To: design team
Subject: kick-off, lifting column with six-axis cobot

Integrators and small shops who stack pallets or tend tall machines run out of cobot height. We will sell them, from our catalogue, a lifting column together with the six-axis cobot that it carries. We expect 400 a year. It is a premium product: reliability comes before cost, but costly tooling won't pay back.

Column
- Stroke 700 mm. Lowered, the arm's mounting face is at most 750 mm above the column's foot.
- In plan it fits a 250 mm square, leads excepted.
- It lifts 1,500 N, arm included, with a tilting moment of 210 Nm, at 10 % duty. The full loaded stroke takes 15 s at most.
- Supply 24 V, 500 W. IP40, dry indoor use.
- Our base plates take four M10 on a 146 mm square; our adapter plates take four M10 on a 101 mm square at the top.

Arm
- Payload 10 kg, reach at least 1.1 m, every joint at least 100°/s.
- Tool face to ISO 9409-1-50-4-M6, with power and data for a gripper.
- No cables outside the arm.
- It works beside people: it must stop on contact, to ISO 10218-1.
- After a power cut it must know its position without a reference run.
- Our existing cabinet has one 200 V servo amplifier for each joint.

Both
- Nothing may sink or drop when power fails.
- Total mass at most 85 kg, without cabinets, so that a workshop hoist can place it.

We are a machining and assembly shop. There is no budget for large dedicated tools, and one fitter must be able to build and test each arm joint at a bench. A customer's site must be able to exchange a failed joint.

**Design reasoning**

**What the loads ask**

The lift must carry 1,500 N and 210 Nm at full height, where the guides are closest together. The arm must hold 10 kg at full stretch and keep holding it without power. These two cases set most sizes.

**1. Three tubes, because two are too tall**

Two tubes with 700 mm of stroke would need about 700 + 143 (guide spacing) + 34 (pad length) = 877 mm, above the 750 mm limit. Three tubes give two stages of 350 mm each. The closed column is 625 mm high, and a 15 mm top plate carries the arm.

The tubes are 163, 146 and 129 mm wide, extruded in 6063. The general walls are 6, 6 and 5 mm; the inner tube thins to 2.5 mm at the sunk bands. Screw channels in the corners give the M10 patterns of 146 and 101 mm.

**2. Guides that can be set from outside**

At the upper stop the lower guide rows stand 545 - 402 = 143 mm apart. The moment puts 210 / 0.143 = 1,470 N on each row. Thirty-two acetal face pads and sixteen corner pads fill the gaps. Each is picked by thickness to leave 0.03 mm. The sixteen face pads at the tube mouths also have adjusting screws behind soft plugs, so their wear can be taken up without opening the column.

**3. Two equal drives on the middle tube**

With friction of 0.2, the guides cost 2 x 1,470 x 0.2 = 590 N. With about 200 N of moving tubes, a stage needs close to 2,300 N. I rate it for 2,600 N and 3,200 N peak.

One motor for both stages would need twice the torque and a link between them. Instead, one drive pushes the inner tube up, and an identical one hangs upside down and pushes against the foot. Both fit in the inner tube, 119 mm wide inside, so nothing stands beside the column.

- Speed: 3,600 rpm / 12 x 8 mm / 60 = 40 mm/s for each stage, unloaded.
- Screw Tr20x8 at 2,600 N: 2,600 N x 9 mm x 0.249 = 5.8 Nm. With brake drag and worm losses, the motor gives 0.69 Nm of its 0.9.
- Buckling: the 15.5 mm core, taken alone over 945 mm, holds π² x 210,000 x 2,833 / 945² = 6.6 kN.
- The drives push 10 mm outside the line of their tie bars. The carrier plate is therefore 6 mm S355, and the bridge is 8 mm S235. At peak force a 5 mm carrier plate would reach an estimated 279 MPa; 6 mm brings it to 279 x (5 / 6)² = 194 MPa.
- The screws stand √(34² + 24²) = 42 mm off the column's axis. When the arm leans away from them, the guides carry up to 2,600 x 0.042 = 109 Nm more, and the lower stage needs about 2,600 N. A rating of 2,500 N would fall 100 N short of that, so both drives are rated for 2,600 N, which a test must still prove.

**4. A lift brake that the load applies**

An 8 mm lead runs back under load. A single-start screw could lock itself, but with half the lead it would need twice the speed. I keep the lead and let the load press a hardened disc on a bronze hub. A wrap spring frees the hub when lifting and locks it when lowering. At friction 0.1 a flat disc would hold 1.37 Nm for each kN; a frictionless screw returns 8 / 2π = 1.27 Nm. That leaves 8 %, too little beside people. Disc and hub therefore meet on a 45° cone, which holds 1.37 / sin 45° = 1.94 Nm. It takes more torque to lower: at friction 0.1 the screw returns only 1,000 N x 9 mm x 0.0374 = 0.34 Nm for each kN, so the motor must add (1.94 - 0.34) x 2.6 = 4.2 Nm at the screw, still less than the 5.8 Nm of lifting.

**5. Four joint sizes, one construction**

From J2 to the stretched flange is 540 + 540 + 160 = 1,240 mm. The payload alone asks 10 x 9.81 x 1.24 = 122 Nm; with the links I estimate 245 Nm at J2.

Using the large joint everywhere would save variants. But at J5 its bought parts alone add 3.56 kg, or 3.56 x 9.81 x 1.08 = 38 Nm. J2 would then need at least 283 Nm against its rated 275.

| Joints | Reducer | Rated / peak | Brake at joint |
|---|---|---|---|
| J1, J2 | size 32, 160:1 | 275 / 480 Nm | 640 Nm |
| J3 | size 25, 160:1 | 140 / 229 Nm | 320 Nm |
| J4 | size 20, 120:1 | 63 / 113 Nm | 120 Nm |
| J5, J6 | size 17, 100:1 | 37 / 70 Nm | 60 Nm |

J3 needs an estimated 107 Nm. J4 needs less than 30 Nm, but its bearing carries the forearm's tilting moment, so it is a size larger than the wrist joints.

Each joint has a hollow strain wave reducer with its own crossed roller bearing and torque sensor, a frameless motor, a spring-applied brake and an encoder that counts turns without a battery. J1 and J2 run at 120°/s, the others at 180°/s.

**6. Closed links that still come apart**

Links bolted from inside would need covers. Instead, a slit clamp is bolted into each link from J2 outward. It slides on the joint's hub, and two pinch screws close it through one small slot. They pass through grooves in the hub, so a loose clamp can't slide off. I estimate that the clamps hold 1,000, 420, 340 and 200 Nm, above each joint's peak. J1's hub is bolted straight to the base.

The links are hollow A356 castings with 5 or 6 mm walls. At the upper arm's slimmest section J2's peak gives at most 480,000 / 39,400 = 12 MPa.

**7. Cables through the middle**

Seven 4 mm cables pass J1 in a ring about 13.5 mm across, inside a 16 mm tube. Each link has a service loop for twist, long enough to plug the next joint outside its mouth. The brakes hang on their own 24 V rail through the stop relays, so a stop applies them whatever the boards do. The column's two leads lie coiled under the carrier and draw out with the first stage.

**Making 400 a year**

- Tubes: extruded, then sawn and machined. Each section gives guide faces and screw channels.
- Pads, plugs and collars: moulded. There are 6,400 foot pads a year, and the moulds are small.
- Arm links: sand cast; die-casting tools are outside the budget. The casting runs on past each mouth by 6 mm, and the joint seats are milled.
- Joint housings, shields, hubs and shafts: turned, so bearing seats and pilots share an axis.
- Steel plates: laser cut, then drilled, countersunk or tapped where needed. The aluminium top plate is milled.
- Cable tubes and slot caps: printed nylon, without moulds.
- Bought: motors, reducers, brakes, encoders, bearings, worm wheels, seals, switches and connectors.

**Order of assembly**

1. Build both lift drives. Join them with the carrier plate, tie bars and bridge, then set the end switches.
2. Fit the foot pads, nest the tubes, and fit the mouth pads, plugs and collars.
3. Slide the carrier in from below, connect its leads, and close both ends.
4. Fit the top plate and its locating pins.
5. Build each arm joint at the bench. Connect the first outside the shoulder, screw it in, and fit its seal and hub.
6. Bolt the base to the first joint's hub, then to the top plate. Working outward, fit each further joint in the same way, clamp the next link to its hub and bond the slot cap. The upper arm's second casting, which holds J3, is bonded and screwed on its end.

To exchange a joint, work inward from the tool, because the outer motors' cables run through the inner joints. At each joint, cut out the cap, take out the two pinch screws, draw the link off, take off the hub and seal, unscrew the drive and unplug it outside the mouth. J1 comes out after the base is unbolted.

**Check against the brief**

- Stroke: met, 2 x 350 mm between switches.
- Lowered height: met, 644 mm at the lower switches.
- Plan: met, 202 mm across the top plate.
- 1,500 N and 210 Nm: to be tested, with the heating at 10 % duty. A stage needs about 2,300 N of its rated 2,600 N, but the lower one about all 2,600 N when the arm leans away from the screws.
- 15 s loaded: to be tested; unloaded it takes 8.8 s.
- 24 V, 500 W: to be tested, as it depends on a limit in the control unit. At 2,300 N two motors take about 10.2 A each, or 490 W. With the lower stage at 2,600 N it would be (11.4 + 10.2) x 24 = 518 W, and with both at 2,600 N 2 x 11.4 x 24 = 547 W. The control unit therefore lowers the motors' voltage as far as it must, at most to 91 %, for 0.91 x 547 = 498 W. That slows them, but 15 s need only 350 / 15 = 23 mm/s.
- IP40: to be tested; the collar gaps start at 0.4 mm.
- Payload: met by estimate with its centre at the tool face, 245 Nm of J2's 275; a centre further out is to be tested.
- Reach: met, √(1,240² + 150²) = 1,249 mm.
- Joint speed: 120 and 180°/s as rated; to be tested under load.
- Holding without power: arm brakes exceed the static loads; the lift brake holds 1.94 Nm against 1.27 for each kN by estimate, and its friction in grease is to be tested.
- Contact stop to ISO 10218-1: to be tested.
- Position after a power cut: met by the encoders.
- Mounting patterns, tool face, gripper socket, amplifier supply and internal cables: met, with four M10 on 146 mm at the foot and 101 mm at the top, M6 on a 50 mm circle, 24 V and RS-485 at the tool, 200 V from one amplifier for each joint, and every cable inside the links.
- Mass: met, 74.4 kg.
- Bench build and joint exchange: provided for; times to be tested.
- Cost: not costed.

Weak spots: the arm stretched with 10 kg makes about 245 Nm, so it must fold before the column moves; the arm's controller must block the lift above 210 Nm, which isn't in the model yet. If the brake spring's hook breaks, a stage drops. Under the cone's load 2.5 mm wire on a 20 mm hub would reach an estimated 840 x 1.94 / 1.37 = 1,190 MPa there, against a fatigue limit of 890. The spring is therefore 2.8 mm wire on a 26 mm hub, for 840 x 1.94 / 1.37 x (2.5 / 2.8)³ x 20 / 26 = 651 MPa at the same grip and drag. It still needs a life test. I accept that a failed encoder means exchanging its whole joint.

**What could still let the arm sink**

The lift brake's friction in grease, the life of its spring and the lift block are not proven yet. They hold up the release because people stand beside the arm; the drives' proof at 2,600 N and the power limit do so because the full load depends on them.

design.py (build123d, millimetres) builds the pieces and their assembly, and ends with product, the parts list, where each made piece names the folder of its shop programs. Its other words: bodies: what moves as one, the first standing still; joins: how the copies of a body hold; joints: a tree, each at 0 in the pose drawn; stops: copies that meet at the end of a range; couples: gears, screws, belts and cables; followers: pushed along until they touch; cables: drawn only; order: each copy with the way it comes from, and how far; show: about six seconds of the product at work; stands: false if it is held, hung or bolted down; mounted: what a wall, door or bench holds; bends: pressed aside as the other moves; carries: the load of its use; yearly: how many are made in a year; spec: the ratings, loads, sizes and flows of such a product; drives: what moves each axis; tools: tool points with their payload. Part 1 of 4:

FILE: design.py
"""Three-tube lifting column, 700 mm stroke, with the six-axis cobot that it carries."""

import math
from collections import defaultdict, namedtuple
from dataclasses import dataclass
from functools import cache

from build123d import *


# ---------------------------------------------------------------- Pose
LIFT = 5  # each stage stands this far above its bottom stop
UPPER_ARM_LEAN, FOREARM_RISE, WRIST_RISE = 39.5, 24.5, 1

# ---------------------------------------------------------------- Column; heights hold for the closed column
CLOSED, STAGE = 625, 350
OVERRUN = 2  # from each end switch to the stop behind it
TRAVEL = STAGE + 2 * OVERRUN
END_PLATE, CARRIER_PLATE = 4, 6
BRIDGE_PLATE = 8
WALL, SLOPE_WALL, INNER_WALL = 6, 5, 5  # leaves 2.5 mm between the tubes
BAND_HALF, BAND_DEPTH = 18, 2.5  # the sunk band along each face
EDGE_RADIUS = 1
CARRIER_Z = 24  # underside of the carrier plate; the coiled leads lie below it
CARRIER_TOP = CARRIER_Z + CARRIER_PLATE
REST_D, REST_H = 16, 5  # rubber rests under the inner tube
BUFFER_D, BUFFER_AT = 20, (56, 36)  # rubber buffers under the carrier, clear of the coil
POST_D, POST_AT, BUFFER_GIVE = 10, (36, 62), 1  # steel posts land when the buffers have given so much

# half: half the width; bevel: of the corners; port: screw channel on each diagonal; rim_screw: M3 in each corner
Tube = namedtuple("Tube", "half bevel bottom top port port_d pad_y rim_screw")
OUTER = Tube(81.5, 5, END_PLATE, 562, 73, 8.5, 42, (76.5, 63))
MIDDLE = Tube(73, 14, CARRIER_TOP, 572, 62.4, 4.2, 35, (67, 57.5))
INNER = Tube(64.5, 14, CARRIER_TOP + REST_H, CLOSED - END_PLATE, 50.5, 8.5, None, (59.5, 45))
CORNER_GAP, PORT_BOSS = 1.5, 9
MOUNT_DEPTH = 30  # four M10 at each end: on 146 mm at the foot, on 101 mm at the top
SIDE_X, SIDE_DOWN, SIDE_PITCH, SIDE_COUNT = 64.5, 27.6, 40, 3
SIDE_DEPTH, SIDE_DRILL = 7, 8.4  # blind, so that no screw reaches the guides

# The pads come in steps of 0.02 mm. Each is picked for its gap, to leave 0.03 mm, so that face and corner pads bear together.
PAD_W, PAD_H, PAD_T, PAD_PEG, PAD_PEG_PITCH = 28, 34, 2.47, 5, 18
CORNER_PAD_W, CORNER_PAD_T, CORNER_PEG, CORNER_PEG_X = 14, 1.47, 3, 4.5
PAD_LIP, CORNER_LIP, LIP_H, LIP_BACK = 20, 8, 1.5, 3  # the mouth's pads hang on the rim by these
PLUG_W, PLUG_H, PLUG_T, PLUG_STEM = 10, 14, 1, 4.4
ADJUSTER, ADJUSTER_L, BACKING_D, BACKING_T = 8, 5, 22, 1.2  # takes up wear; a hard disc spreads its push over the pad
COLLAR_H, COLLAR_PLAY, TONGUE_W, TONGUE_T, TONGUE_H = 4, 0.4, 24, 1.8, 10
NOTCH_W, NOTCH_H, NOTCH_R = 44, 18, 3
OUTLET_W, OUTLET_H, OUTLET_FRONT, OUTLET_BACK = 52, 26, 84.5, 72
LEAD_Y, LEAD_Z, LEAD_D, LEAD_OUT = 11, 13, 6, 140
GLAND, GLAND_BACK = 10, OUTLET_BACK - 6.5  # M10x1
TOP_FLATS, TOP_T = 202, 15
ARM_BOLT_CIRCLE, ARM_PIN_X, ARM_PIN_IN, GUIDE_HOLE = 180, 88, 11, (88, 20)
PIN_SLOT, PIN_DEPTH = (11, 8.1), 11  # one pin places the arm's base; the other stands in a slot and only clocks it

# ---------------------------------------------------------------- Drive unit; z along the screw, from the worm's axis
SCREW_X, SCREW_Y = 34, 24
# Worm, wheel, brake and screw run in synthetic grease. 2,600 N asks 5.8 Nm of the screw (friction 0.1) and, with the brake spring's drag, 0.69 Nm of the worm (friction 0.05).
CASE_BACK, CASE_FRONT, CASE_SIDE, CASE_R, CASE_BOTTOM, CASE_TOP = -20, 24, -33.5, 21, -33, 28
WHEEL_ROOM, WHEEL_ROOM_TOP, BEARING_LIP = 35, 14, 29
LID_T, LID_SPIGOT, TAIL_HOLE = 13, 2, 25
LID_BOTTOM = CASE_BOTTOM - LID_T
LID_SCREWS = [(-14, -28.5), (15, -27), (-15.5, 16.5)]
Bearing = namedtuple("Bearing", "number bore outside width")
SCREW_BEARING, WORM_BEARING = Bearing(6202, 15, 35, 11), Bearing(626, 6, 19, 6)
# The bearing in the lid stands on the steel plate and takes the thrust. The one at the screw's neck floats in its seat.
NECK_Z, NECK_FLOAT, THRUST_Z = CASE_TOP - SCREW_BEARING.width, 1, LID_BOTTOM + SCREW_BEARING.width
CENTRES, MODULE, TEETH, STARTS, BACKLASH = 22, 1.25, 24, 2, 0.15
WHEEL_W, WHEEL_HUB, JOURNAL, KEY, KEY_L, KEY_Z, KEY_SEAT, KEYWAY_TO = 12, 20, 12, 4, 25, 1, 2.5, 7.8
WORM_BORE, WORM_FROM, WORM_TO, WORM_HUB, WORM_HUB_D, WORM_TIP = 20, -7, 9, (-18, -11), 15, 13
MOTOR_D, MOTOR_L, MOTOR_SHAFT, MOTOR_SHAFT_L, MOTOR_BOLT_Z, MOTOR_TAG = 75, 64, 6, 20, 24, 25
HALL_BOARD, HALL_HOLE, HALL_SCREW, HALL_POST, BOARD_T = (40, 38), 7, 15, 1, 1.6
HALL_PLUGS = {"J1": (-5, -15), "J2": (5, -15)}  # to the lead, to the end switches
HALL_MAGNET, HALL_MAGNET_Z = (20, 3), 4.5
# The load itself presses the friction disc on the brake hub, so the brake needs no setting and follows its own wear.
# They meet on a 45 degree cone. At friction 0.1 it holds 1.94 Nm for each kN. A kN turns the screw back with 0.34 Nm at friction 0.1, with 0.8 at 0.05 and with 1.27 at none.
FRICTION_D, FRICTION_IN, FRICTION_RIM, BRAKE_HUB, HUB_FLANGE_D, HUB_FLANGE = 32, 22, 1, 26, 34, 6
TAIL_D, TAIL_WASHER, END_FLOAT = 10, (10.5, 20, 2), 0.4  # the washer's bore, outside and thickness; it bears only when the drive pulls, so its nut is only snug, with thread locker
HUB_TOP, TAIL_Z = -WHEEL_W / 2 - FRICTION_RIM, LID_BOTTOM - END_FLOAT
CONE_END = HUB_TOP - (FRICTION_D - FRICTION_IN) / 2
SPRING_WIRE, SPRING_PITCH, SPRING_TURNS, SPRING_GRIP, SPRING_LEG, SPRING_BEND, SPRING_TANG, SPRING_SLOT = 2.8, 2.95, 5, 0.15, 22, 3, 9, 3.3
SPRING_R, SPRING_Z = BRAKE_HUB / 2 + SPRING_WIRE / 2 - SPRING_GRIP, CASE_BOTTOM + LID_SPIGOT + 0.2

# Helical grooves: floor and mouth radius, width at the floor, angle between the flanks. All have two starts and 8 mm lead.
Groove = namedtuple("Groove", "floor mouth width angle")
LEAD = 8
SCREW_GROOVE = Groove(7.75, 10, 1.35, 30)  # Tr20x8 (P4), DIN 103
NUT_GROOVE, BACKUP_GROOVE = Groove(10.25, 8, 1.55, 30), Groove(10.25, 8, 1.95, 30)
WORM_GROOVE = Groove(5.15, 7.95, 1, 40)
NUT_Z, NUT_D, NUT_L = 41, 28, 28
BACKUP_D, BACKUP_THREAD, BACKUP_SOCKET, BACKUP_CHAMFER = 38, 8, 12, 4
BACKUP_L = NUT_L + BACKUP_THREAD + BACKUP_SOCKET
TUBE_Z = NUT_Z + NUT_L + BACKUP_THREAD
THREAD_FROM, THREAD_TO, SCREW_TAIL = NUT_Z - 1, TUBE_Z + TRAVEL, TAIL_Z - 8.5
THREAD_PHASE = NUT_Z + LIFT + LEAD / 4
GUIDE_D, GUIDE_L, TIP_D, TIP_L = 21.6, 6, 10, 12.5
PUSH_D, PUSH_WALL, END_FLANGE, END_L, END_SCREW, END_PIN, END_PIN_L, END_PIN_Z = 25, 1.5, 4, 20, 6.5, 5, 26, 14
UNIT_Z = CARRIER_TOP - LID_BOTTOM
REACH = INNER.top - UNIT_Z  # from the worm's axis to the end plate
PUSH_L = REACH - END_FLANGE - TUBE_Z
BRIDGE_Z = END_PLATE + REACH - LID_BOTTOM
BAR, BAR_X, BAR_Y, BAR_L = 12, 24, 52, BRIDGE_Z - CARRIER_TOP
# The switch opens when its lever's hump is 10.7 +-0.8 from its holes. The backup nut's chamfer meets the hump first, and presses it to 9.1.
# Countersunk screws centre the gear housings and the tie bars, and each switch is set against its nut in the play of its two screws.
SWITCH, SWITCH_HOLES, SWITCH_OPENS, SWITCH_REACH, HUMP_R, HUMP_Z = (6.4, 10.2, 19.8), 9.5, 10.7, 9.1, 1.3, 6.5
SWITCH_IN = BAR_Y - SCREW_Y - BACKUP_D / 2 - SWITCH_REACH
SWITCH_TRIP = BACKUP_CHAMFER - (SWITCH_OPENS - SWITCH_REACH) - HUMP_R * (math.sqrt(2) - 1) - HUMP_Z
SWITCH_Z = (NUT_Z + OVERRUN + SWITCH_TRIP, NUT_Z + OVERRUN + STAGE + BACKUP_L - SWITCH_TRIP)
# Under the carrier the two leads are joined side by side and set in one oval coil, which three walls and the push tube guide.
# It holds 0.85 m of each, of which the stroke draws out 0.37 m. It ends in a plug that is screwed under the carrier.
COIL_X, COIL_Y, COIL_R, COIL_PITCH, COIL_BEND = -26, 26, 34, 6.5, 20
JUNCTION_AT, JUNCTION_D, JUNCTION_H, JUNCTION_EAR = (-20, -36), 18, 15, 12.5
LEAD_PLUG, LEAD_PLUG_NOSE, LEAD_PLUG_SCREW = (34, 20, 8), (14, 11.5), (12, 7)
CLIP_Z, CLIP_EYE, CLIP_BORE, CLIP_T = (150, 420), (4, -10.5), 5.6, 1.2  # on a tie bar, for the upper drive's wires

# ---------------------------------------------------------------- Arm
J2_HEIGHT, UPPER_ARM, FOREARM, WRIST_OFFSET, FLANGE_OUT, ARM_OFFSET = 245, 540, 540, 150, 160, 218
BASE_H, J2_SEAM, ARM_SEAM, J3_SEAM, J4_SEAM, J5_SEAM, J6_SEAM, SEAM_GAP = 85, 114, 440, 73, 160, 72, 98, 1
SPIGOT_D, SPIGOT_BORE, SPIGOT_L = 100, 78, 24  # the arm head is bonded on the upper arm
SPIGOT_SCREWS, SPIGOT_HEADS = (60, 120), 55.7  # two flush screws on the back clock it
CAST_STOCK = 6  # each link's skin runs on past its mouths by this much
BASE_BELL = [(100, 10), (96, 18), (87, 35), (80, 55), (75.5, 75), (74.5, BASE_H)]
BASE_ROOM = [(76, -CAST_STOCK), (76, 12), (65, 54)]
BASE_FOOT, SCALLOP_D, BASE_DECK, DECK_BORE, DECK_CIRCLE = 12, 16, 12, 110, 123
BOX_W, BOX_Z, BOX_FRONT, BOX_RADII, BOX_EDGE, BOX_WALL = 100, (6, 62), -102, (8, 20), 4, 6
SOCKET_AT, SOCKET_KEY, SOCKET_D, SOCKET_FACE = (-BOX_W / 2 + 0.5, -85, 32), (0, 1, 0), 20, 23
LAMP_L, LAMP_W, LAMP_FROM, LAMP_SEAT = 104, 10, 46, 72
FLANGE_D, FLANGE_EDGE, FLANGE_ROOM = 91, 3, 36
TOOL_RIM, TOOL_RIM_H, TOOL_RECESS, TOOL_CIRCLE = 63, 6, 31.5, 50  # ISO 9409-1-50-4-M6
TOOL_SOCKET, TOOL_SOCKET_ANGLE, TOOL_SOCKET_BACK = 8, 67.5, 14  # M8x1, sunk in the flange's top side
JOINT_BOARD, JOINT_BOARD_HOLE, BOARD_POST, BOARD_NOTCH = 60, 20, 21, (16.5, 14)
JOINT_PLUGS = {"J1": (11.3, 20), "J2": (11.3, -20), "J3": (-9, 23), "J4": (-9, -23), "J5": (17, 12), "J6": (17, -12)}  # bus in, bus out, brake, lamp, encoder, torque sensor
PLUG_HEIGHT, MOTOR_LEAD_HOLE, SENSOR_LEAD_HOLE, BUSH_L, MOTOR_PLUG = 4.2, 5, 3, 7, (8, 14, 4)
ENCODER_D, ENCODER_T, ENCODER_CASE, ENCODER_H = 30, 3, 48, 7  # its code ring, and its case
ANCHOR_BORE, ANCHOR_FOOT, ANCHOR_Z = 15, 3, (5, 10)  # the harness is tied in a ring over each board
SHAFT_FLAT, FLAT_WALL, FLAT_PLAY = 0.5, 0.8, 0.16  # a rotor shaft's flats: their depth, the least wall under them, and the room across them
WAVE_WASHER_GAP, V_RING_L, REDUCER_PILOT_H = 0.8, 6, 2
BOND_PLAY = 0.02  # on the diameter, for the retaining compound in a rotor shaft's back bearing
CLAMP_SCREWS, CLAMP_PHASE, DOWEL_ANGLE, DOWEL, DOWEL_IN = 8, 20, 222.5, 4, 5
CLAMP_SLIT, CROSS_SLIT, PINCH_BITE, CAP_T = 6, (0.5, 2.5), 0.8, 5
CAP_HEAD = {2: 3.8, 3: 5.5, 4: 7, 5: 8.5, 6: 10, 8: 13}


@dataclass(frozen=True)
class Size:
    """One size of arm joint. z runs from the reducer's back face toward the output; the motor lies behind it
    The hub is bolted on the reducer and the clamp is bolted in the next link, both along the axis. The clamp slides on the hub's spigot up to a shoulder,
    a dowel clocks hub, clamp and link, and two pinch screws draw it shut. They pass through grooves in the spigot, so that a loose clamp can't come off."""

    name: str
    number: int  # of the strain wave reducer
    ratio: int
    torque: tuple  # of the motor; rated and peak at the joint, within the reducer's average and repeated peak torque
    ring: tuple  # reducer's outer ring: diameter, thickness
    ring_screws: tuple  # circle, thread, length
    output: tuple  # reducer's output: diameter, height, bore
    output_screws: tuple  # circle, thread, length, count
    bearing: Bearing
    shaft_bore: float
    tube: float
    motor: tuple  # stator outside, stator bore, length
    flange: float
    collar: float
    hub: tuple  # diameter, thickness, lip
    clamp: tuple  # bore, outside, flange's diameter and thickness
    clamp_screws: tuple  # circle, thread, length
    pinch: tuple  # thread, length, head's seat from the slit
    brake: tuple  # diameter, length, torque
    grams: tuple  # ring, output, wave generator, stator, rotor, brake

    seam = property(lambda s: s.output[1] - s.hub[2])
    hub_front = property(lambda s: s.output[1] + s.hub[1])
    clamp_z = property(lambda s: s.hub_front + s.clamp_screws[1] + 1)
    clamp_seat = property(lambda s: s.clamp_z + s.clamp[3])
    clamp_room = property(lambda s: min(s.clamp[1] + 2, s.clamp_screws[0] - DOWEL - 5))  # the link's bore round the collar leaves 2.5 mm beside the dowel
    pinch_pitch = property(lambda s: CAP_HEAD[s.pinch[0]] + 3)
    pinch_y = property(lambda s: (s.clamp[0] + s.pinch[0]) / 2 - PINCH_BITE)
    pinch_z = property(lambda s: [s.clamp_seat + CROSS_SLIT[1] + k * s.pinch_pitch for k in (0.5, 1.5)])
    clamp_end = property(lambda s: s.pinch_z[1] + s.pinch_pitch / 2)
    dowel_l = property(lambda s: s.clamp_seat - s.hub_front + 2 * DOWEL_IN)
    pilot = property(lambda s: s.output[2] - 2)
    seal_z = property(lambda s: s.ring[1] + s.ring_screws[1] + 1)
    cup = property(lambda s: s.motor[0] + 12)
    cup_circle = property(lambda s: s.motor[0] + 6)
    front_wall = property(lambda s: -s.bearing.width - 2)
    stator_front = property(lambda s: s.front_wall - 2)
    stator_back = property(lambda s: s.stator_front - s.motor[2])
    cup_end = property(lambda s: s.stator_back - 4)
    shield_back = property(lambda s: s.cup_end - s.bearing.width)
    brake_back = property(lambda s: s.shield_back - s.brake[1])
    board_z = property(lambda s: s.brake_back - ENCODER_H)
    board_face = property(lambda s: s.board_z - BOARD_T)
    tube_end = property(lambda s: s.board_face - 2)
    shaft_ends = property(lambda s: (s.brake_back - 1 - ENCODER_T, s.output[1] - 1.5))
    lead_r = property(lambda s: s.motor[0] / 2 - 4)
    rotor_seat = property(lambda s: s.bearing.bore + 2.5)
    end_seat = property(lambda s: s.bearing.bore - 1)
    across_flats = property(lambda s: max(s.end_seat - 2 * SHAFT_FLAT, s.shaft_bore + 2 * FLAT_WALL))


# With 12.9 pinch screws and friction 0.12 the clamps hold 1,000, 420, 340 and 200 Nm.
# J4 carries the forearm's tilting moment, 80 Nm at rest and 170 at J3's peak; its reducer's bearing is allowed 187.
LARGE = Size("Large", 32, 160, (2.3, 275, 480), (138, 22), (126, 5, 40), (112, 40, 80), (96, 6, 20, 8), Bearing(6805, 25, 37, 7), 20, 18, (90, 58, 25), 6, 19,
             (136, 12, 4), (80, 110, 138, 7), (126, 6, 16), (8, 45, 24), (88, 14, 4), (1200, 1400, 500, 520, 260, 510))
MEDIUM = Size("Medium", 25, 160, (1.25, 140, 229), (107, 17), (97, 4, 30), (86, 31, 62), (74, 5, 16, 8), Bearing(6804, 20, 32, 7), 16, 14, (70, 44, 22), 5, 15,
              (110, 8, 3), (60, 86, 112, 6), (101, 5, 16), (6, 40, 21), (68, 13, 2), (560, 640, 240, 260, 110, 290))
ROLL = Size("Roll", 20, 120, (0.7, 63, 113), (90, 14), (81, 4, 25), (70, 27, 50), (61, 4, 12, 8), MEDIUM.bearing, 16, 14, (58, 36, 20), 4, 13,
            (91, 6, 3), (48, 73, 93, 5), (83, 4, 12), (6, 35, 19), (56, 12, 1), (320, 370, 120, 160, 65, 180))
SMALL = Size("Small", 17, 100, (0.5, 37, 70), (79, 13), (71, 4, 25), (62, 25, 43), (53, 4, 12, 6), Bearing(6803, 17, 26, 5), 13.5, 12, (50, 31, 20), 4, 14,
             (81, 6, 3), (40, 62, 83, 5), (73, 4, 12), (5, 30, 17), (48, 12, 0.6), (220, 260, 80, 110, 45, 120))
RING_SCREWS = 8

# A link is a pipe elbow: leg 0 runs along +Y and leg 1 along +X from the crossing of their axes.
# Mouth kinds: "drive" holds a joint, "hub" takes a joint's output, "spigot" and "socket" join the upper arm's two castings.
# ring: neck diameter, width and the two outside diameters of a green ring. key: the side from which a clamp's pinch screws come
Mouth = namedtuple("Mouth", "kind at size ring key", defaults=(None, None, None))
# rows: place along the pipe (negative on leg 0), half width in the bend's plane, half width across it.
# corner: length of the bend on the centre line. fan: where each leg's sections stand square again.
Link = namedtuple("Link", "rows corner fan wall mouths")
SHOULDER = Link(((-165, 78, 78), (0, 78, 78), (119, 78, 78)), 34, (110, 119), 6,
                (Mouth("drive", J2_HEIGHT - BASE_H - SEAM_GAP, LARGE, (145, 31, 156, 149)), Mouth("drive", J2_SEAM - SEAM_GAP, LARGE)))
UPPER = Link(((-110, 78, 78), (0, 75, 79), (110, 61, 70), (220, 51, 57), (330, 49, 52), (440, 56, 56), (470, 56, 56)), 53, (110, 170), 6,
             (Mouth("hub", ARM_OFFSET - J2_SEAM, LARGE, key=(0, 0, 1)), Mouth("spigot", ARM_SEAM + SPIGOT_L)))
HEAD = Link(((-150, 63, 63), (0, 65, 64), (106, 56, 56)), 43, (100, 106), 6,
            (Mouth("drive", ARM_OFFSET - J3_SEAM - SEAM_GAP, MEDIUM), Mouth("socket", UPPER_ARM - ARM_SEAM)))
ELBOW = Link(((-79, 63, 63), (0, 63, 67), (60, 64, 65), (129, 56, 56), (165, 55, 55)), 30, (79, 100), 6,
             (Mouth("hub", J3_SEAM, MEDIUM, key=(-1, 0, 0)), Mouth("drive", J4_SEAM - SEAM_GAP, ROLL, (100, 30, 112, 106))))
FORE = Link(((-77, 47, 47), (0, 51, 53), (70, 43, 48), (160, 42, 46), (270, 46, 47), (386, 53, 53)), 33, (77, 120), 5,
            (Mouth("drive", J5_SEAM - SEAM_GAP, SMALL), Mouth("hub", FOREARM - J4_SEAM, ROLL, key=(0, -1, 1))))
WRIST = Link(((-84, 47, 47), (0, 51, 54), (81, 48, 48), (103, 48, 48)), 34, (84, 103), 5,
             (Mouth("hub", WRIST_OFFSET - J5_SEAM, SMALL, key=(-1, 0, 0)), Mouth("drive", J6_SEAM - SEAM_GAP, SMALL, (86, 16, 96, 91))))
FLANGE_TURN = 135  # puts its pinch screws on top
FLANGE_FACE = FLANGE_OUT - J6_SEAM + SMALL.seam

# ---------------------------------------------------------------- Features that the pieces share
PITCH = {2: 0.4, 2.5: 0.45, 3: 0.5, 4: 0.7, 5: 0.8, 6: 1, 8: 1.25, 10: 1.5, 20: 1.5}
CLEARANCE = {2: 2.4, 2.5: 2.7, 3: 3.4, 4: 4.5, 5: 5.5, 6: 6.6, 8: 9, 10: 11}
SINK, DRILL_POINT = 2.24, 0.3  # countersunk head and drill point, in diameters
SINK_OVER = 2.5  # a countersink opens this far above its head, where a cast face may stand
SEAT_GRIP, PIN_GRIP, PILOT_PLAY, LINK_PLAY = 0.01, 0.02, 0.04, 0.12  # on the diameter: pressed outer rings and pins, turned pilots, and what slides into a link
X, Y, Z = Vector(1, 0, 0), Vector(0, 1, 0), Vector(0, 0, 1)
ON_FLOOR = (Align.CENTER, Align.CENTER, Align.MIN)
Bore = namedtuple("Bore", "at along d depth thread thread_depth sink reamed", defaults=(0, 0, 0, False))


def tapped(at, along, thread, length):
    """A blind tapped hole, drilled three pitches deeper than its thread."""
    return Bore(Vector(at), Vector(along), round(thread - PITCH[thread] + 0.01, 1), length + 3 * PITCH[thread], thread, length)


def clear(at, along, thread, depth, sunk=False):
    return Bore(Vector(at), Vector(along), CLEARANCE[thread], depth, sink=SINK * thread * sunk)


def reamed(at, along, d, depth):
    return Bore(Vector(at), Vector(along), d, depth, reamed=True)


def shifted(place, bores):
    return [b._replace(at=point(place, b.at), along=way(place, b.along)) for b in bores]


def point(place, *p):
    return (place * Pos(Vector(*p))).position


def way(place, *d):
    return point(place, *d) - place.position


def polar(r, angle, z=0):
    return Vector(r * math.cos(math.radians(angle)), r * math.sin(math.radians(angle)), z)


def circle(d, count, z=0, start=0):
    return [polar(d / 2, start + 360 * k / count, z) for k in range(count)]


def fourfold(x, y, z=0):
    return [Vector(x, y, z), Vector(-y, x, z), Vector(-x, -y, z), Vector(y, -x, z)]


def broken(points):
    """A closed outline in which a point (r, z, c) becomes a chamfer of c."""
    out = []
    for k, p in enumerate(points):
        near = (points[k - 1], points[(k + 1) % len(points)])
        out += [tuple(p[i] + (q[i] - p[i]) * p[2] / math.dist(p[:2], q[:2]) for i in (0, 1)) for q in near] if len(p) > 2 else [p]
    return out


def half_section(points, place=Location()):
    """The sketch of a turned piece, from (radius, z) points."""
    return place * Face(Wire.make_polygon([(r, 0, z) for r, z in broken(points)]))


def annulus(inside, outside, z0, z1):
    return half_section([(inside / 2, z0), (outside / 2, z0), (outside / 2, z1), (inside / 2, z1)])


def flat(points, z=0):
    return Face(Wire.make_polygon([(x, y, z) for x, y in points]))


def spun(points, place=Location()):
    return place * Solid.revolve(half_section(points), 360, Axis.Z)


def drill(bores):
    """Cuts drilled, tapped, reamed and countersunk holes in the piece that is being built."""
    tools = []
    for b in bores:
        mouth = [(0, -4 * SINK_OVER), (b.sink / 2 + SINK_OVER, -4 * SINK_OVER), (b.sink / 2 + SINK_OVER, -SINK_OVER), (b.d / 2, (b.sink - b.d) / 2)] if b.sink else [(0, 0), ((b.thread or b.d) / 2, 0)]
        thread = [(b.thread / 2, b.thread_depth), (b.d / 2, b.thread_depth)] if b.thread else []
        tools.append(spun([*mouth, *thread, (b.d / 2, b.depth), (0, b.depth + DRILL_POINT * b.d)], Plane(b.at, z_dir=b.along).location))
    add(tools, mode=Mode.SUBTRACT)


def grooves(groove, z0, z1, phase):
    """The turns of a right-hand two-start groove from z0 to z1. It passes the +X side at z = phase."""
    past = groove.mouth + math.copysign(0.3, groove.mouth - groove.floor)
    flank = groove.width / 2 + abs(past - groove.floor) * math.tan(math.radians(groove.angle / 2))
    shape = half_section([(groove.floor, -groove.width / 2), (past, -flank), (past, flank), (groove.floor, groove.width / 2)])
    turn = Solid.sweep(shape, Wire([Edge.make_helix(LEAD, LEAD, groove.floor)]), is_frenet=True)
    pitch = LEAD / STARTS
    first, last = math.floor((z0 - phase - LEAD) / pitch) - 1, math.ceil((z1 - phase) / pitch) + 1
    return [Pos(0, 0, phase + k * pitch) * turn for k in range(first, last + 1)]


# ---------------------------------------------------------------- Tubes, guides and end plates
def corner_line(tube):
    """x + y on the tube's bevel."""
    return 2 * tube.half - tube.bevel


def corner_room(tube):
    """x + y on the inside of the corner."""
    return corner_line(MIDDLE if tube is OUTER else INNER) + CORNER_GAP * math.sqrt(2)


def tube_outline(tube, grow=0, corner=None):
    """The outside, grown by so much. With corner, the inside, whose slopes keep clear of the next tube's."""
    half, band = tube.half + grow, BAND_HALF + (SLOPE_WALL * math.sqrt(2) - WALL if corner else -grow * math.tan(math.pi / 8))
    edge = (corner or corner_line(tube) + grow * math.sqrt(2)) - half
    side = [(half, -edge), (half, -band), (half - BAND_DEPTH, BAND_DEPTH - band), (half - BAND_DEPTH, band - BAND_DEPTH), (half, band), (half, edge)]
    return [tuple(fourfold(x, y)[k])[:2] for k in range(4) for x, y in side]


def tube_section(tube):
    """The extruded profile: even walls, but for the inner tube's, which are thinner at the bands, and a screw channel in each corner."""
    with BuildSketch() as profile:
        Polygon(*tube_outline(tube), align=None)
        if tube is INNER:
            with BuildSketch(mode=Mode.SUBTRACT):
                Rectangle(2 * (tube.half - INNER_WALL), 2 * (tube.half - INNER_WALL))
                with Locations(*fourfold(tube.port + PORT_BOSS, tube.port + PORT_BOSS)):
                    RectangleRounded(4 * PORT_BOSS, 4 * PORT_BOSS, PORT_BOSS, mode=Mode.SUBTRACT)
        else:
            Polygon(*tube_outline(tube, -WALL, corner_room(tube)), align=None, mode=Mode.SUBTRACT)
        smooth = (tube.port, tube.port - PORT_BOSS)
        fillet([v for v in profile.vertices() if not (tube is INNER and all(round(abs(c), 1) in smooth for c in (v.X, v.Y)))], EDGE_RADIUS)
        with Locations(*fourfold(tube.port, tube.port)):
            Circle(tube.port_d / 2, mode=Mode.SUBTRACT)
    return profile.sketch


def pad_places(half, pad_y, z):
    """Two places on each face; their z points out of the face, their y up."""
    return [Rot(0, 0, 90 * k) * Plane((half, side * pad_y, z), x_dir=Y, z_dir=X).location for k in range(4) for side in (-1, 1)]


def mouth_pads(tube):
    return pad_places(tube.half, tube.pad_y, tube.top - PAD_H / 2)


def hung_pads(tube, top):
    """On the inside of the wall; z points inward."""
    return [at * Rot(0, 180, 0) for at in pad_places(tube.half - WALL, tube.pad_y, top - PAD_H / 2)]


def foot_pads(tube):
    return pad_places(tube.half, (OUTER if tube is MIDDLE else MIDDLE).pad_y, tube.bottom + PAD_H / 2 + 1)


def corner_places(line, z):
    """One place on each corner, where x + y = line; z points outward, y up."""
    return [Rot(0, 0, 45 + 90 * k) * Plane((line / math.sqrt(2), 0, z), x_dir=Y, z_dir=X).location for k in range(4)]


def mouth_corners(tube, top):
    return [at * Rot(0, 180, 0) for at in corner_places(corner_room(tube), top - PAD_H / 2)]


def foot_corners(tube):
    return corner_places(corner_line(tube), tube.bottom + PAD_H / 2 + 1)


CORNER_PEGS = [Vector(side * CORNER_PEG_X, side * PAD_PEG_PITCH / 2) for side in (-1, 1)]


def tube_bores(tube):
    bores = [tapped(p, -Z, 3, 8) for p in fourfold(*tube.rim_screw, tube.top)]
    if tube is not INNER:
        bores += [b for at in mouth_pads(tube) for b in shifted(at, [tapped((0, 0, 0), -Z, ADJUSTER, WALL + 2.5)])]
    if tube is not OUTER:
        pegs = [Bore(Vector(0, side * PAD_PEG_PITCH / 2, 0), -Z, PAD_PEG, WALL + 1) for side in (-1, 1)]
        bores += [b for at in foot_pads(tube) for b in shifted(at, pegs)]
        bores += [b for at in foot_corners(tube) for b in shifted(at, [Bore(p, -Z, CORNER_PEG, 2.5) for p in CORNER_PEGS])]
    if tube is OUTER:
        bores += [tapped(p, Z, 10, MOUNT_DEPTH) for p in fourfold(tube.port, tube.port, tube.bottom)]
        bores += [tapped(p, Z, 3, 8) for p in fourfold(*tube.rim_screw, tube.bottom)]
        rows = [tube.top - SIDE_DOWN - k * SIDE_PITCH for k in range(SIDE_COUNT)]
        bores += [tapped((side * SIDE_X, -side * tube.half, z), side * Y, 5, SIDE_DEPTH)._replace(depth=SIDE_DRILL) for side in (1, -1) for z in rows]
    if tube is MIDDLE:
        bores += [tapped(p, Z, 5, 13) for p in fourfold(tube.port, tube.port, tube.bottom)]
    if tube is INNER:
        bores += [tapped(p, -Z, 10, MOUNT_DEPTH) for p in fourfold(tube.port, tube.port, tube.top)]
    return bores


def column_tube(tube):
    with BuildPart() as piece:
        extrude(Pos(0, 0, tube.bottom) * tube_section(tube), tube.top - tube.bottom, dir=Z)
        if tube is not INNER:
            with BuildSketch(*mouth_pads(tube)):
                SlotOverall(PLUG_H, PLUG_W, rotation=90)
            extrude(amount=-PLUG_T, mode=Mode.SUBTRACT)
        if tube is OUTER:
            with BuildSketch(Plane((tube.half, 0, tube.bottom), x_dir=Y, z_dir=X)):
                RectangleRounded(NOTCH_W, 2 * NOTCH_H, NOTCH_R)
            extrude(amount=-2 * WALL, mode=Mode.SUBTRACT)
        drill(tube_bores(tube))
    return piece.part


def make_outer_tube():
    return column_tube(OUTER)


def make_middle_tube():
    return column_tube(MIDDLE)


def make_inner_tube():
    return column_tube(INNER)


def lip_pockets(tube):
    """In the collar's underside, for the pads' lips."""
    back, rows = LIP_BACK + 0.2, ((mouth_corners(tube, 0), CORNER_LIP + 0.3, CORNER_PAD_T), (hung_pads(tube, 0), PAD_LIP + 0.3, PAD_T))
    return [at * Pos(-width / 2, PAD_H / 2, -back) * Solid.make_box(width, LIP_H, back + thickness - COLLAR_PLAY / 4) for places, width, thickness in rows for at in places]


def collar(tube, inside):
    """Covers the gap at a tube's mouth, and holds the pads' lips on the rim; four tongues centre it."""
    draft = 0.2
    with BuildPart() as piece:
        loft([flat(tube_outline(tube)), flat(tube_outline(tube, -draft), COLLAR_H)])
        loft([flat(tube_outline(inside, COLLAR_PLAY)), flat(tube_outline(inside, COLLAR_PLAY + draft), COLLAR_H)], mode=Mode.SUBTRACT)
        with BuildSketch():
            with PolarLocations(tube.half - BAND_DEPTH - WALL - 0.1 - TONGUE_T / 2, 4):
                Rectangle(TONGUE_T, TONGUE_W)
        extrude(amount=TONGUE_H, dir=-Z, taper=1)
        add(lip_pockets(tube), mode=Mode.SUBTRACT)
        with Locations(*fourfold(*tube.rim_screw, COLLAR_H)):
            CounterSinkHole(CLEARANCE[3] / 2, SINK * 3 / 2, counter_sink_angle=90)
    return piece.part


def make_outer_collar():
    return collar(OUTER, MIDDLE)


def make_middle_collar():
    return collar(MIDDLE, INNER)


def pad_blank(width=PAD_W, thickness=PAD_T):
    """The pad lies on z = 0 and slides on its top face."""
    with BuildPart() as piece:
        with BuildSketch():
            RectangleRounded(width, PAD_H, 2)
        extrude(amount=thickness, taper=2)
        chamfer(piece.edges().group_by(Axis.Z)[-1], 0.5)
    return piece.part


def hung_pad(width, thickness, lip):
    with BuildPart() as piece:
        add(pad_blank(width, thickness))
        with Locations((0, PAD_H / 2 - 1, 0)):
            Box(lip, LIP_H + 1, thickness - 0.2, align=(Align.CENTER, Align.MIN, Align.MIN))
        with Locations((0, PAD_H / 2, 0)):
            Box(lip, LIP_H, LIP_BACK, align=(Align.CENTER, Align.MIN, Align.MAX))
    return piece.part


def backing_seat():
    return Solid.make_cylinder(BACKING_D / 2 - 0.04, BACKING_T)


def make_mouth_pad():
    with BuildPart() as piece:
        add(hung_pad(PAD_W, PAD_T, PAD_LIP))
        add(backing_seat(), mode=Mode.SUBTRACT)
    return piece.part


def make_pad_backing():
    with BuildPart() as piece:
        Cylinder(BACKING_D / 2, BACKING_T, align=ON_FLOOR)
    return piece.part


def make_foot_pad():
    with BuildPart() as piece:
        add(pad_blank())
        with BuildSketch():
            with GridLocations(0, PAD_PEG_PITCH, 1, 2):
                Circle(PAD_PEG / 2 + 0.05)
                Circle(PAD_PEG / 2 - 1.3, mode=Mode.SUBTRACT)
        extrude(amount=-3)
        chamfer([e for e in piece.edges().group_by(Axis.Z)[0] if e.radius > 2], 0.3)
    return piece.part


def make_mouth_corner_pad():
    return hung_pad(CORNER_PAD_W, CORNER_PAD_T, CORNER_LIP)


def make_foot_corner_pad():
    with BuildPart() as piece:
        add(pad_blank(CORNER_PAD_W, CORNER_PAD_T))
        with BuildSketch():
            with Locations(*CORNER_PEGS):
                Circle(CORNER_PEG / 2 + 0.05)
        extrude(amount=-2)
        chamfer(piece.edges().group_by(Axis.Z)[0], 0.3)
    return piece.part


def make_plug():
    """Its soft stem is squeezed into the adjuster's 4 mm socket."""
    with BuildPart() as piece:
        with BuildSketch():
            SlotOverall(PLUG_H - 0.2, PLUG_W - 0.2, rotation=90)
        extrude(amount=PLUG_T)
        revolve(half_section([(1, 0), (1, -1.8), (PLUG_STEM / 2, -1.8, 0.4), (PLUG_STEM / 2, 0)]), Axis.Z)
    return piece.part


def make_cable_outlet():
    """Slides up into the outer tube's notch, where the foot plate traps it."""
    play, face = 0.2, OUTER.half
    with BuildPart() as piece:
        with BuildSketch(Plane.YZ.offset(face + play)):
            with Locations((0, OUTLET_H / 2 + 0.5)):
                RectangleRounded(OUTLET_W, OUTLET_H - 1, 2)
        extrude(amount=OUTLET_FRONT - face - play)
        with BuildSketch(Plane.YZ.offset(OUTLET_BACK)) as neck:
            with Locations((0, OUTER.bottom)):
                Rectangle(NOTCH_W - 2 * play, NOTCH_H - play, align=(Align.CENTER, Align.MIN))
            fillet(neck.vertices().group_by(Axis.Y)[-1], NOTCH_R)
        extrude(amount=face + play - OUTLET_BACK)
        with Locations(*[(OUTLET_BACK, side * (OUTLET_W / 2 - 2.5), OUTER.bottom) for side in (-1, 1)]):
            Box(face - WALL - play - OUTLET_BACK, 5, NOTCH_H - NOTCH_R - 1, align=(Align.MIN, Align.CENTER, Align.MIN))
        with Locations((face + play, 0, OUTLET_H)):
            Box(BAND_DEPTH, 2 * (BAND_HALF - BAND_DEPTH - play), OUTLET_H - NOTCH_H, align=(Align.MAX, Align.CENTER, Align.MAX))
        drill([Bore(Vector(OUTLET_FRONT, side * LEAD_Y, LEAD_Z), -X, GLAND + 0.4, OUTLET_FRONT - OUTLET_BACK + 1) for side in (-1, 1)])
    return piece.part


def octagon(half, corner):
    return [tuple(fourfold(half, side * (corner - half))[k])[:2] for k in range(4) for side in (-1, 1)]


def push_screws(side, z):
    return [Vector(SCREW_X, side * SCREW_Y + dy, z) for dy in (-END_SCREW, END_SCREW)]


def lid_screws(side, z):
    return [Vector(SCREW_X + x, side * (SCREW_Y + y), z) for x, y in LID_SCREWS]


def bar_places(z):
    return [Vector(sx * BAR_X, sy * BAR_Y, z) for sy in (1, -1) for sx in (1, -1)]


def end_plate(tube, side, z, along):
    screws = [clear(p, along, 3, END_PLATE + 1, True) for p in fourfold(*tube.rim_screw, z)]
    screws += [clear(p, along, 4, END_PLATE + 1, True) for p in push_screws(side, z)]
    return Plate(END_PLATE, tube_outline(tube), [(p, CLEARANCE[10]) for p in fourfold(tube.port, tube.port)], screws)


def drive_holes(side):
    """For the locknut of the drive on that side, and for the other drive's push tube."""
    return [(Vector(SCREW_X, side * SCREW_Y), TAIL_HOLE), (Vector(SCREW_X, -side * SCREW_Y), PUSH_D + 3)]


def drive_bores(side, thickness, z, along):
    return [clear(p, along, thread, thickness + 1, True) for thread, places in ((4, lid_screws(side, z)), (5, bar_places(z))) for p in places]


def both_sides(x, y):
    return [Vector(x, side * y) for side in (-1, 1)]


# Laser-cut plates: thickness, outline, cut holes, and holes that are drilled afterwards.
Plate = namedtuple("Plate", "t outline holes bores")
REST_AT = fourfold(INNER.port, INNER.port)[1::2]
JUNCTION_SCREWS, LEAD_PLUG_SCREWS = [Vector(side * JUNCTION_EAR, 0) for side in (-1, 1)], both_sides(*LEAD_PLUG_SCREW)
FOOT_PLATE, HEAD_PLATE = end_plate(OUTER, -1, 0, Z), end_plate(INNER, 1, END_PLATE, -Z)
CARRIER = Plate(CARRIER_PLATE, tube_outline(MIDDLE, 0.4), drive_holes(1) + [(Vector(JUNCTION_AT), JUNCTION_D + 0.2)],
                drive_bores(1, CARRIER_PLATE, 0, Z) + [clear(p, Z, 5, CARRIER_PLATE + 1) for p in fourfold(MIDDLE.port, MIDDLE.port)]
                + [tapped(p, Z, 4, CARRIER_PLATE + 1.5) for p in both_sides(*BUFFER_AT) + both_sides(*POST_AT)]
                + [tapped(p + Vector(JUNCTION_AT), Z, thread, CARRIER_PLATE + 1) for thread, places in ((2, JUNCTION_SCREWS), (3, LEAD_PLUG_SCREWS)) for p in places])
BRIDGE = Plate(BRIDGE_PLATE, [(-33, -58.5), (29, -58.5), (57, -30.5), (57, 30.5), (29, 58.5), (-33, 58.5)],
               drive_holes(-1), drive_bores(-1, BRIDGE_PLATE, BRIDGE_PLATE, -Z))


def cut_plate(plate):
    with BuildPart() as piece:
        with BuildSketch():
            Polygon(*plate.outline, align=None)
            for at, d in plate.holes:
                with Locations(at):
                    Circle(d / 2, mode=Mode.SUBTRACT)
        extrude(amount=plate.t)
        if plate.bores:
            drill(plate.bores)
    return piece.part


def make_foot_plate():
    return cut_plate(FOOT_PLATE)


def make_head_plate():
    return cut_plate(HEAD_PLATE)


def make_carrier_plate():
    return cut_plate(CARRIER)


def make_bridge():
    return cut_plate(BRIDGE)


TOP_OUTLINE = octagon(TOP_FLATS / 2, TOP_FLATS / math.sqrt(2))
TOP_BORES = ([clear(p, -Z, 10, TOP_T + 1, True) for p in fourfold(INNER.port, INNER.port, TOP_T)]
             + [tapped(p, -Z, 8, TOP_T + 2.5) for p in circle(ARM_BOLT_CIRCLE, 4, TOP_T, 45)]
             + [reamed((side * ARM_PIN_X, 0, TOP_T), -Z, 8 - PIN_GRIP, ARM_PIN_IN + 0.5) for side in (-1, 1)])
GUIDE_BORES = [tapped(p, Z, 5, 11)._replace(depth=12.5) for side in (-1, 1) for p in fourfold(GUIDE_HOLE[0], side * GUIDE_HOLE[1])]


def make_top_plate():
    with BuildPart() as piece:
        with BuildSketch():
            Polygon(*TOP_OUTLINE, align=None)
        extrude(amount=TOP_T)
        drill(TOP_BORES + GUIDE_BORES)
    return piece.part


# ---------------------------------------------------------------- Drive unit
BAR_SWITCH_Z = [z - LID_BOTTOM + side * SWITCH_HOLES / 2 for z in SWITCH_Z for side in (-1, 1)]
BAR_BORES = [tapped((0, 0, 0), Z, 5, 13), tapped((0, 0, BAR_L), -Z, 5, 13), *[tapped((BAR / 2, -SWITCH_IN, z), -X, 2, 6.5) for z in (*BAR_SWITCH_Z, *CLIP_Z)]]


def make_tie_bar():
    with BuildPart() as piece:
        Box(BAR, BAR, BAR_L, align=ON_FLOOR)
        drill(BAR_BORES)
    return piece.part


# Corners with their radii. The round one clears the inner tube's screw channel.
CASE_OUTLINE = [(CASE_BACK, CASE_SIDE, 2), (CASE_FRONT, CASE_SIDE, 2), (CASE_FRONT, CASE_R, CASE_FRONT), (CASE_BACK, CASE_R, 2)]
NECK_SEAT, WORM_SEAT = SCREW_BEARING.outside + 0.01, WORM_BEARING.outside - SEAT_GRIP
WORM_AXIS = Plane((0, -CENTRES, 0), x_dir=Y, z_dir=X).location
WORM_ROOM = [(0, CASE_BACK), (WORM_BORE / 2, CASE_BACK), (WORM_BORE / 2, WORM_TIP), (WORM_SEAT / 2, WORM_TIP),
             (WORM_SEAT / 2, WORM_TIP + WORM_BEARING.width), (7, WORM_TIP + WORM_BEARING.width), (7, WORM_TIP + 7.5), (0, WORM_TIP + 7.5)]
CASE_LID_BORES = [tapped((x, y, CASE_BOTTOM), Z, 4, 13.5) for x, y in LID_SCREWS]
CASE_MOTOR_BORES = [tapped((CASE_BACK, -CENTRES, side * (MOTOR_BOLT_Z - 0.5)), X, 4, 8) for side in (-1, 1)]
SPRING_SLOT_TOP = SPRING_Z + SPRING_WIRE + 0.3
LID_BORES = [clear((x, y, CASE_BOTTOM), -Z, 4, LID_T + 1) for x, y in LID_SCREWS]


def spring_leg(z):
    """From the coil to the end of the tang."""
    with BuildLine(Plane.XY.offset(z)) as leg:
        FilletPolyline((SPRING_R, 0), (SPRING_R, -SPRING_LEG), (SPRING_R - SPRING_TANG, -SPRING_LEG), radius=SPRING_BEND)
    return leg.wire()


def case_sketch(z):
    with BuildSketch(Plane.XY.offset(z)) as outline:
        Polygon(*[corner[:2] for corner in CASE_OUTLINE], align=None)
        for x, y, radius in CASE_OUTLINE:
            fillet(outline.vertices().sort_by_distance((x, y))[0], radius)
    return outline.sketch


def make_gear_housing():
    seat, floor = NECK_SEAT / 2, NECK_Z - NECK_FLOAT
    with BuildPart() as piece:
        extrude(case_sketch(CASE_BOTTOM), CASE_TOP - CASE_BOTTOM, dir=Z)
        room = [(0, CASE_BOTTOM), (WHEEL_ROOM / 2 + 0.4, CASE_BOTTOM), (WHEEL_ROOM / 2, CASE_BOTTOM + 0.4), (WHEEL_ROOM / 2, WHEEL_ROOM_TOP),
                (BEARING_LIP / 2, WHEEL_ROOM_TOP), (BEARING_LIP / 2, floor), (seat, floor), (seat, CASE_TOP - 0.4), (seat + 0.4, CASE_TOP), (0, CASE_TOP)]
        revolve(half_section(room), Axis.Z, mode=Mode.SUBTRACT)
        add(spun(WORM_ROOM, WORM_AXIS), mode=Mode.SUBTRACT)
        with BuildSketch(Plane.XY.offset(CASE_BOTTOM)):
            SlotArc(spring_leg(0), SPRING_SLOT)
        extrude(amount=SPRING_SLOT_TOP - CASE_BOTTOM, mode=Mode.SUBTRACT)
        drill(CASE_LID_BORES + CASE_MOTOR_BORES)
    return piece.part


def make_gear_lid():
    top, seat = CASE_BOTTOM + LID_SPIGOT, SCREW_BEARING.outside / 2
    with BuildPart() as piece:
        extrude(case_sketch(LID_BOTTOM), LID_T, dir=Z)
        revolve(half_section([(0, CASE_BOTTOM), ((WHEEL_ROOM - PILOT_PLAY) / 2, CASE_BOTTOM), ((WHEEL_ROOM - PILOT_PLAY) / 2, top, 0.4), (0, top)]), Axis.Z)
        room = [(0, LID_BOTTOM), (seat + 0.4, LID_BOTTOM), (seat, LID_BOTTOM + 0.4), (seat, THRUST_Z), (BEARING_LIP / 2, THRUST_Z), (BEARING_LIP / 2, top), (0, top)]
        revolve(half_section(room), Axis.Z, mode=Mode.SUBTRACT)
        drill(LID_BORES)
    return piece.part


WORM_END = WORM_TIP + WORM_BEARING.width
WORM_NECK, WORM_TRIM = WORM_GROOVE.floor - 0.15, 2  # the thread's ends are bevelled so far
WORM_PROFILE = [(MOTOR_SHAFT / 2, WORM_HUB[0], 0.3), (WORM_HUB_D / 2, WORM_HUB[0], 0.3), (WORM_HUB_D / 2, WORM_HUB[1]), (WORM_NECK, WORM_HUB[1]),
                (WORM_NECK, WORM_FROM), (WORM_GROOVE.mouth, WORM_FROM + WORM_TRIM), (WORM_GROOVE.mouth, WORM_TO - WORM_TRIM), (WORM_NECK, WORM_TO), (4, WORM_TO), (4, WORM_TIP),
                (WORM_BEARING.bore / 2, WORM_TIP), (WORM_BEARING.bore / 2, WORM_END, 0.4), (0, WORM_END),
                (0, 2 + DRILL_POINT * MOTOR_SHAFT), (MOTOR_SHAFT / 2, 2)]
WORM_SET_Z = sum(WORM_HUB) / 2
WORM_BORES = [tapped((WORM_HUB_D / 2, 0, WORM_SET_Z), -X, 4, 6.8)]

def make_worm():
    with BuildPart() as piece:
        blank = spun([(0, WORM_FROM), *WORM_PROFILE[4:8], (0, WORM_TO)], Rot(0, 0, 37))
        add(blank.cut(*grooves(WORM_GROOVE, WORM_FROM, WORM_TO, 0)))
        revolve(half_section([(0, WORM_HUB[0]), *WORM_PROFILE[1:5], (0, WORM_FROM)]), Axis.Z)
        revolve(half_section([(0, WORM_TO), *WORM_PROFILE[8:13]]), Axis.Z)
        bore = [(0, WORM_HUB[0]), (MOTOR_SHAFT / 2 + 0.3, WORM_HUB[0]), (MOTOR_SHAFT / 2, WORM_HUB[0] + 0.3), *WORM_PROFILE[:-3:-1]]
        revolve(half_section(bore), Axis.Z, mode=Mode.SUBTRACT)
        drill(WORM_BORES)
    return piece.part


WHEEL_PITCH_R = LEAD / STARTS * TEETH / (2 * math.pi)
WHEEL_RIM, THROAT_R, TIP_CLEARANCE = WHEEL_PITCH_R + 1.4 * MODULE, CENTRES - WHEEL_PITCH_R - MODULE, 0.3


def tooth_gap(z):
    """What the worm's thread sweeps out of the wheel at that height, about the -Y side."""
    tip = WORM_GROOVE.mouth + TIP_CLEARANCE
    near = CENTRES - math.sqrt(tip ** 2 - z ** 2)

    def flank(r, side):
        turns = []
        for k in range(-20, 21):
            turn = math.acos(near / r) * k / 20
            across = CENTRES - r * math.cos(turn)
            groove = WORM_GROOVE.width + 2 * (math.hypot(across, z) - WORM_GROOVE.floor) * math.tan(math.radians(WORM_GROOVE.angle / 2))
            edge = LEAD * math.atan2(z, across) / (2 * math.pi) + side * (LEAD / STARTS - groove + BACKLASH) / 2
            turns.append(side * (turn - (r * math.sin(turn) - edge) / WHEEL_PITCH_R))
        return polar(r, side * math.degrees(max(turns)) - 90, z)

    radii = [near + 0.01 + (WHEEL_RIM + 0.4 - near) * k / 6 for k in range(7)]
    left, right = ([flank(r, side) for r in radii] for side in (-1, 1))
    return Wire([Edge.make_spline(left), Edge.make_line(left[-1], right[-1]), Edge.make_spline(right[::-1]), Edge.make_line(right[0], left[0])])


def make_worm_wheel():
    """Throated: its teeth wrap the worm and bear along a line, with about 350 MPa at 5.8 Nm."""
    half = WHEEL_W / 2
    with BuildPart() as piece:
        revolve(half_section([(JOURNAL / 2, -half, 0.4), (WHEEL_RIM - 2, -half), (WHEEL_RIM, 2 - half), (WHEEL_RIM, half - 2), (WHEEL_RIM - 2, half),
                              (WHEEL_HUB / 2, half), (WHEEL_HUB / 2, NECK_Z, 0.4), (JOURNAL / 2, NECK_Z, 0.4)]), Axis.Z)
        Torus(CENTRES, THROAT_R, mode=Mode.SUBTRACT)
        gap = Solid.make_loft([tooth_gap(half * k / 4) for k in range(-4, 5)])
        add([Rot(0, 0, 360 * (k + 0.5) / TEETH) * gap for k in range(TEETH)], mode=Mode.SUBTRACT, clean=False)
        Box(KEYWAY_TO, KEY, 4 * NECK_Z, align=(Align.MIN, Align.CENTER, Align.CENTER), mode=Mode.SUBTRACT)
    return piece.part


GUIDE_TOP, SCREW_NECK = THREAD_TO + GUIDE_L, SCREW_GROOVE.floor - 0.25
SCREW_TAIL_PROFILE = [(0, SCREW_TAIL), (TAIL_D / 2, SCREW_TAIL, 0.7), (TAIL_D / 2, TAIL_Z), (JOURNAL / 2 - 0.015, TAIL_Z, 0.2),
                      (JOURNAL / 2 - 0.015, NECK_Z + 0.5), (SCREW_BEARING.bore / 2, NECK_Z + 0.5, 0.4), (SCREW_BEARING.bore / 2, CASE_TOP),
                      (SCREW_GROOVE.mouth, CASE_TOP), (SCREW_GROOVE.mouth, CASE_TOP + 3), (SCREW_NECK, CASE_TOP + 3), (SCREW_NECK, THREAD_FROM)]
SCREW_TIP_PROFILE = [(TIP_D / 2, THREAD_TO), (TIP_D / 2, THREAD_TO + TIP_L, 0.7), (0, THREAD_TO + TIP_L)]


def make_lead_screw():
    """Tail and tip each have an M10x1 thread for a locknut."""
    with BuildPart() as piece:
        blank = spun([(0, THREAD_FROM), (SCREW_GROOVE.mouth, THREAD_FROM), (SCREW_GROOVE.mouth, THREAD_TO), (0, THREAD_TO)], Rot(0, 0, 37))
        add(blank.cut(*grooves(SCREW_GROOVE, THREAD_FROM, THREAD_TO, THREAD_PHASE)), clean=False)
        revolve(half_section([(0, THREAD_TO), *SCREW_TIP_PROFILE]), Axis.Z, clean=False)
        revolve(half_section([*SCREW_TAIL_PROFILE, (0, THREAD_FROM)]), Axis.Z, clean=False)
        with BuildSketch(Plane((JOURNAL / 2 - KEY_SEAT, 0, KEY_Z), x_dir=Z, z_dir=X)):
            SlotOverall(KEY_L, KEY)
        extrude(amount=KEY, mode=Mode.SUBTRACT, clean=False)
    return piece.part


FRICTION_PROFILE = [(JOURNAL / 2 + 0.02, CONE_END, 0.3), (FRICTION_IN / 2, CONE_END), (FRICTION_D / 2, HUB_TOP), (FRICTION_D / 2, -WHEEL_W / 2, 0.8), (JOURNAL / 2 + 0.02, -WHEEL_W / 2, 0.3)]
BRAKE_HUB_PROFILE = [(JOURNAL / 2 + 0.01, LID_BOTTOM + 0.2, 0.3), (SCREW_BEARING.bore / 2, LID_BOTTOM + 0.2, 0.4), (SCREW_BEARING.bore / 2, THRUST_Z),
                     (WHEEL_HUB / 2, THRUST_Z, 0.6), (WHEEL_HUB / 2, THRUST_Z + 2), (BRAKE_HUB / 2, THRUST_Z + 2, 0.6), (BRAKE_HUB / 2, HUB_TOP - HUB_FLANGE),
                     (HUB_FLANGE_D / 2, HUB_TOP - HUB_FLANGE, 0.3), (HUB_FLANGE_D / 2, HUB_TOP, 0.3), (FRICTION_D / 2, HUB_TOP),
                     (FRICTION_IN / 2, CONE_END), (FRICTION_IN / 2, CONE_END - 1), (JOURNAL / 2 + 0.01, CONE_END - 1, 0.3)]
DRIVE_NUT_PROFILE = [(NUT_GROOVE.mouth, 0, 2.5), (NUT_D / 2 - 0.03, 0, 0.3), (NUT_D / 2 - 0.03, NUT_L, 0.6), (NUT_GROOVE.mouth, NUT_L, 2.5)]
BACKUP_PROFILE = [(NUT_D / 2, 0, 0.4), (BACKUP_D / 2, 0, BACKUP_CHAMFER), (BACKUP_D / 2, BACKUP_L, BACKUP_CHAMFER), (PUSH_D / 2 + 0.05, BACKUP_L, 0.5),
                  (PUSH_D / 2 + 0.05, NUT_L + BACKUP_THREAD), (BACKUP_GROOVE.mouth, NUT_L + BACKUP_THREAD), (BACKUP_GROOVE.mouth, NUT_L), (NUT_D / 2, NUT_L)]
GUIDE_PROFILE = [(TIP_D / 2 + 0.03, 0, 0.3), (GUIDE_D / 2, 0, 0.5), (GUIDE_D / 2, GUIDE_L, 1), (TIP_D / 2 + 0.03, GUIDE_L, 0.3)]
END_PROFILE = [(0, 0), (PUSH_D / 2, 0, 0.5), (PUSH_D / 2, END_FLANGE), (PUSH_D / 2 - PUSH_WALL - 0.1, END_FLANGE), (PUSH_D / 2 - PUSH_WALL - 0.1, END_L, 1), (0, END_L)]
NUT_SET = [(NUT_L / 2, 6), (BACKUP_L - BACKUP_SOCKET / 2 - 1, 8)]  # height and length of the set screws
DRIVE_NUT_BORES = [Bore(Vector(side * NUT_D / 2, 0, NUT_SET[0][0]), -side * X, 4.1, 1.5) for side in (-1, 1)]
BACKUP_BORES = [tapped((side * BACKUP_D / 2, 0, z), -side * X, 4, length + 0.5) for z, length in NUT_SET for side in (-1, 1)]
PUSH_BORES = [Bore(Vector(PUSH_D / 2, 0, NUT_SET[1][0] - NUT_L - BACKUP_THREAD), -X, 4.1, PUSH_D + 1), reamed((PUSH_D / 2, 0, PUSH_L + END_FLANGE - END_PIN_Z), -X, END_PIN - PIN_GRIP, PUSH_D + 2)]
END_BORES = [*[tapped((0, side * END_SCREW, 0), Z, 4, 9.5) for side in (-1, 1)], reamed((PUSH_D / 2, 0, END_PIN_Z), -X, END_PIN - PIN_GRIP, PUSH_D + 2)]


def turned(profile, bores=()):
    with BuildPart() as piece:
        revolve(half_section(profile), Axis.Z)
        if bores:
            drill(bores)
    return piece.part


def make_friction_disc():
    """Hardened, and keyed to the screw."""
    with BuildPart() as piece:
        revolve(half_section(FRICTION_PROFILE), Axis.Z)
        Box(KEYWAY_TO, KEY + 0.1, 4 * NECK_Z, align=(Align.MIN, Align.CENTER, Align.CENTER), mode=Mode.SUBTRACT)
    return piece.part


def make_brake_hub():
    """Carries the thrust to its bearing, and turns with the screw when lifting. When lowering the spring holds it, and the friction disc slips on it."""
    return turned(BRAKE_HUB_PROFILE)


SPRING_START = Vector(SPRING_R, 0, SPRING_Z + SPRING_WIRE / 2)


def make_brake_spring():
    """Wound a little smaller than the hub; its leg and tang lie in a bent slot of the housing."""
    with BuildPart() as piece:
        turn = Edge.make_helix(SPRING_PITCH, SPRING_PITCH, SPRING_R, center=SPRING_START - X * SPRING_R)
        coil = Wire([Pos(0, 0, k * SPRING_PITCH) * turn for k in range(SPRING_TURNS)])
        with BuildSketch(Plane(coil @ 0, z_dir=coil % 0)) as wire:
            Circle(SPRING_WIRE / 2)
        sweep(path=coil, is_frenet=True)
        sweep(wire.sketch, spring_leg(SPRING_START.Z))
    return piece.part


def nut(profile, groove, z0, z1, bores):
    with BuildPart() as piece:
        add(spun(profile, Rot(0, 0, 37)).cut(*grooves(groove, z0, z1, 0)))
        drill(bores)
    return piece.part


def make_drive_nut():
    return nut(DRIVE_NUT_PROFILE, NUT_GROOVE, 0, NUT_L, DRIVE_NUT_BORES)


def make_backup_nut():
    """Holds the drive nut and the push tube. Its wider thread bears only when the drive nut has worn."""
    return nut(BACKUP_PROFILE, BACKUP_GROOVE, NUT_L, NUT_L + BACKUP_THREAD, BACKUP_BORES)


def make_tip_guide():
    return turned(GUIDE_PROFILE)
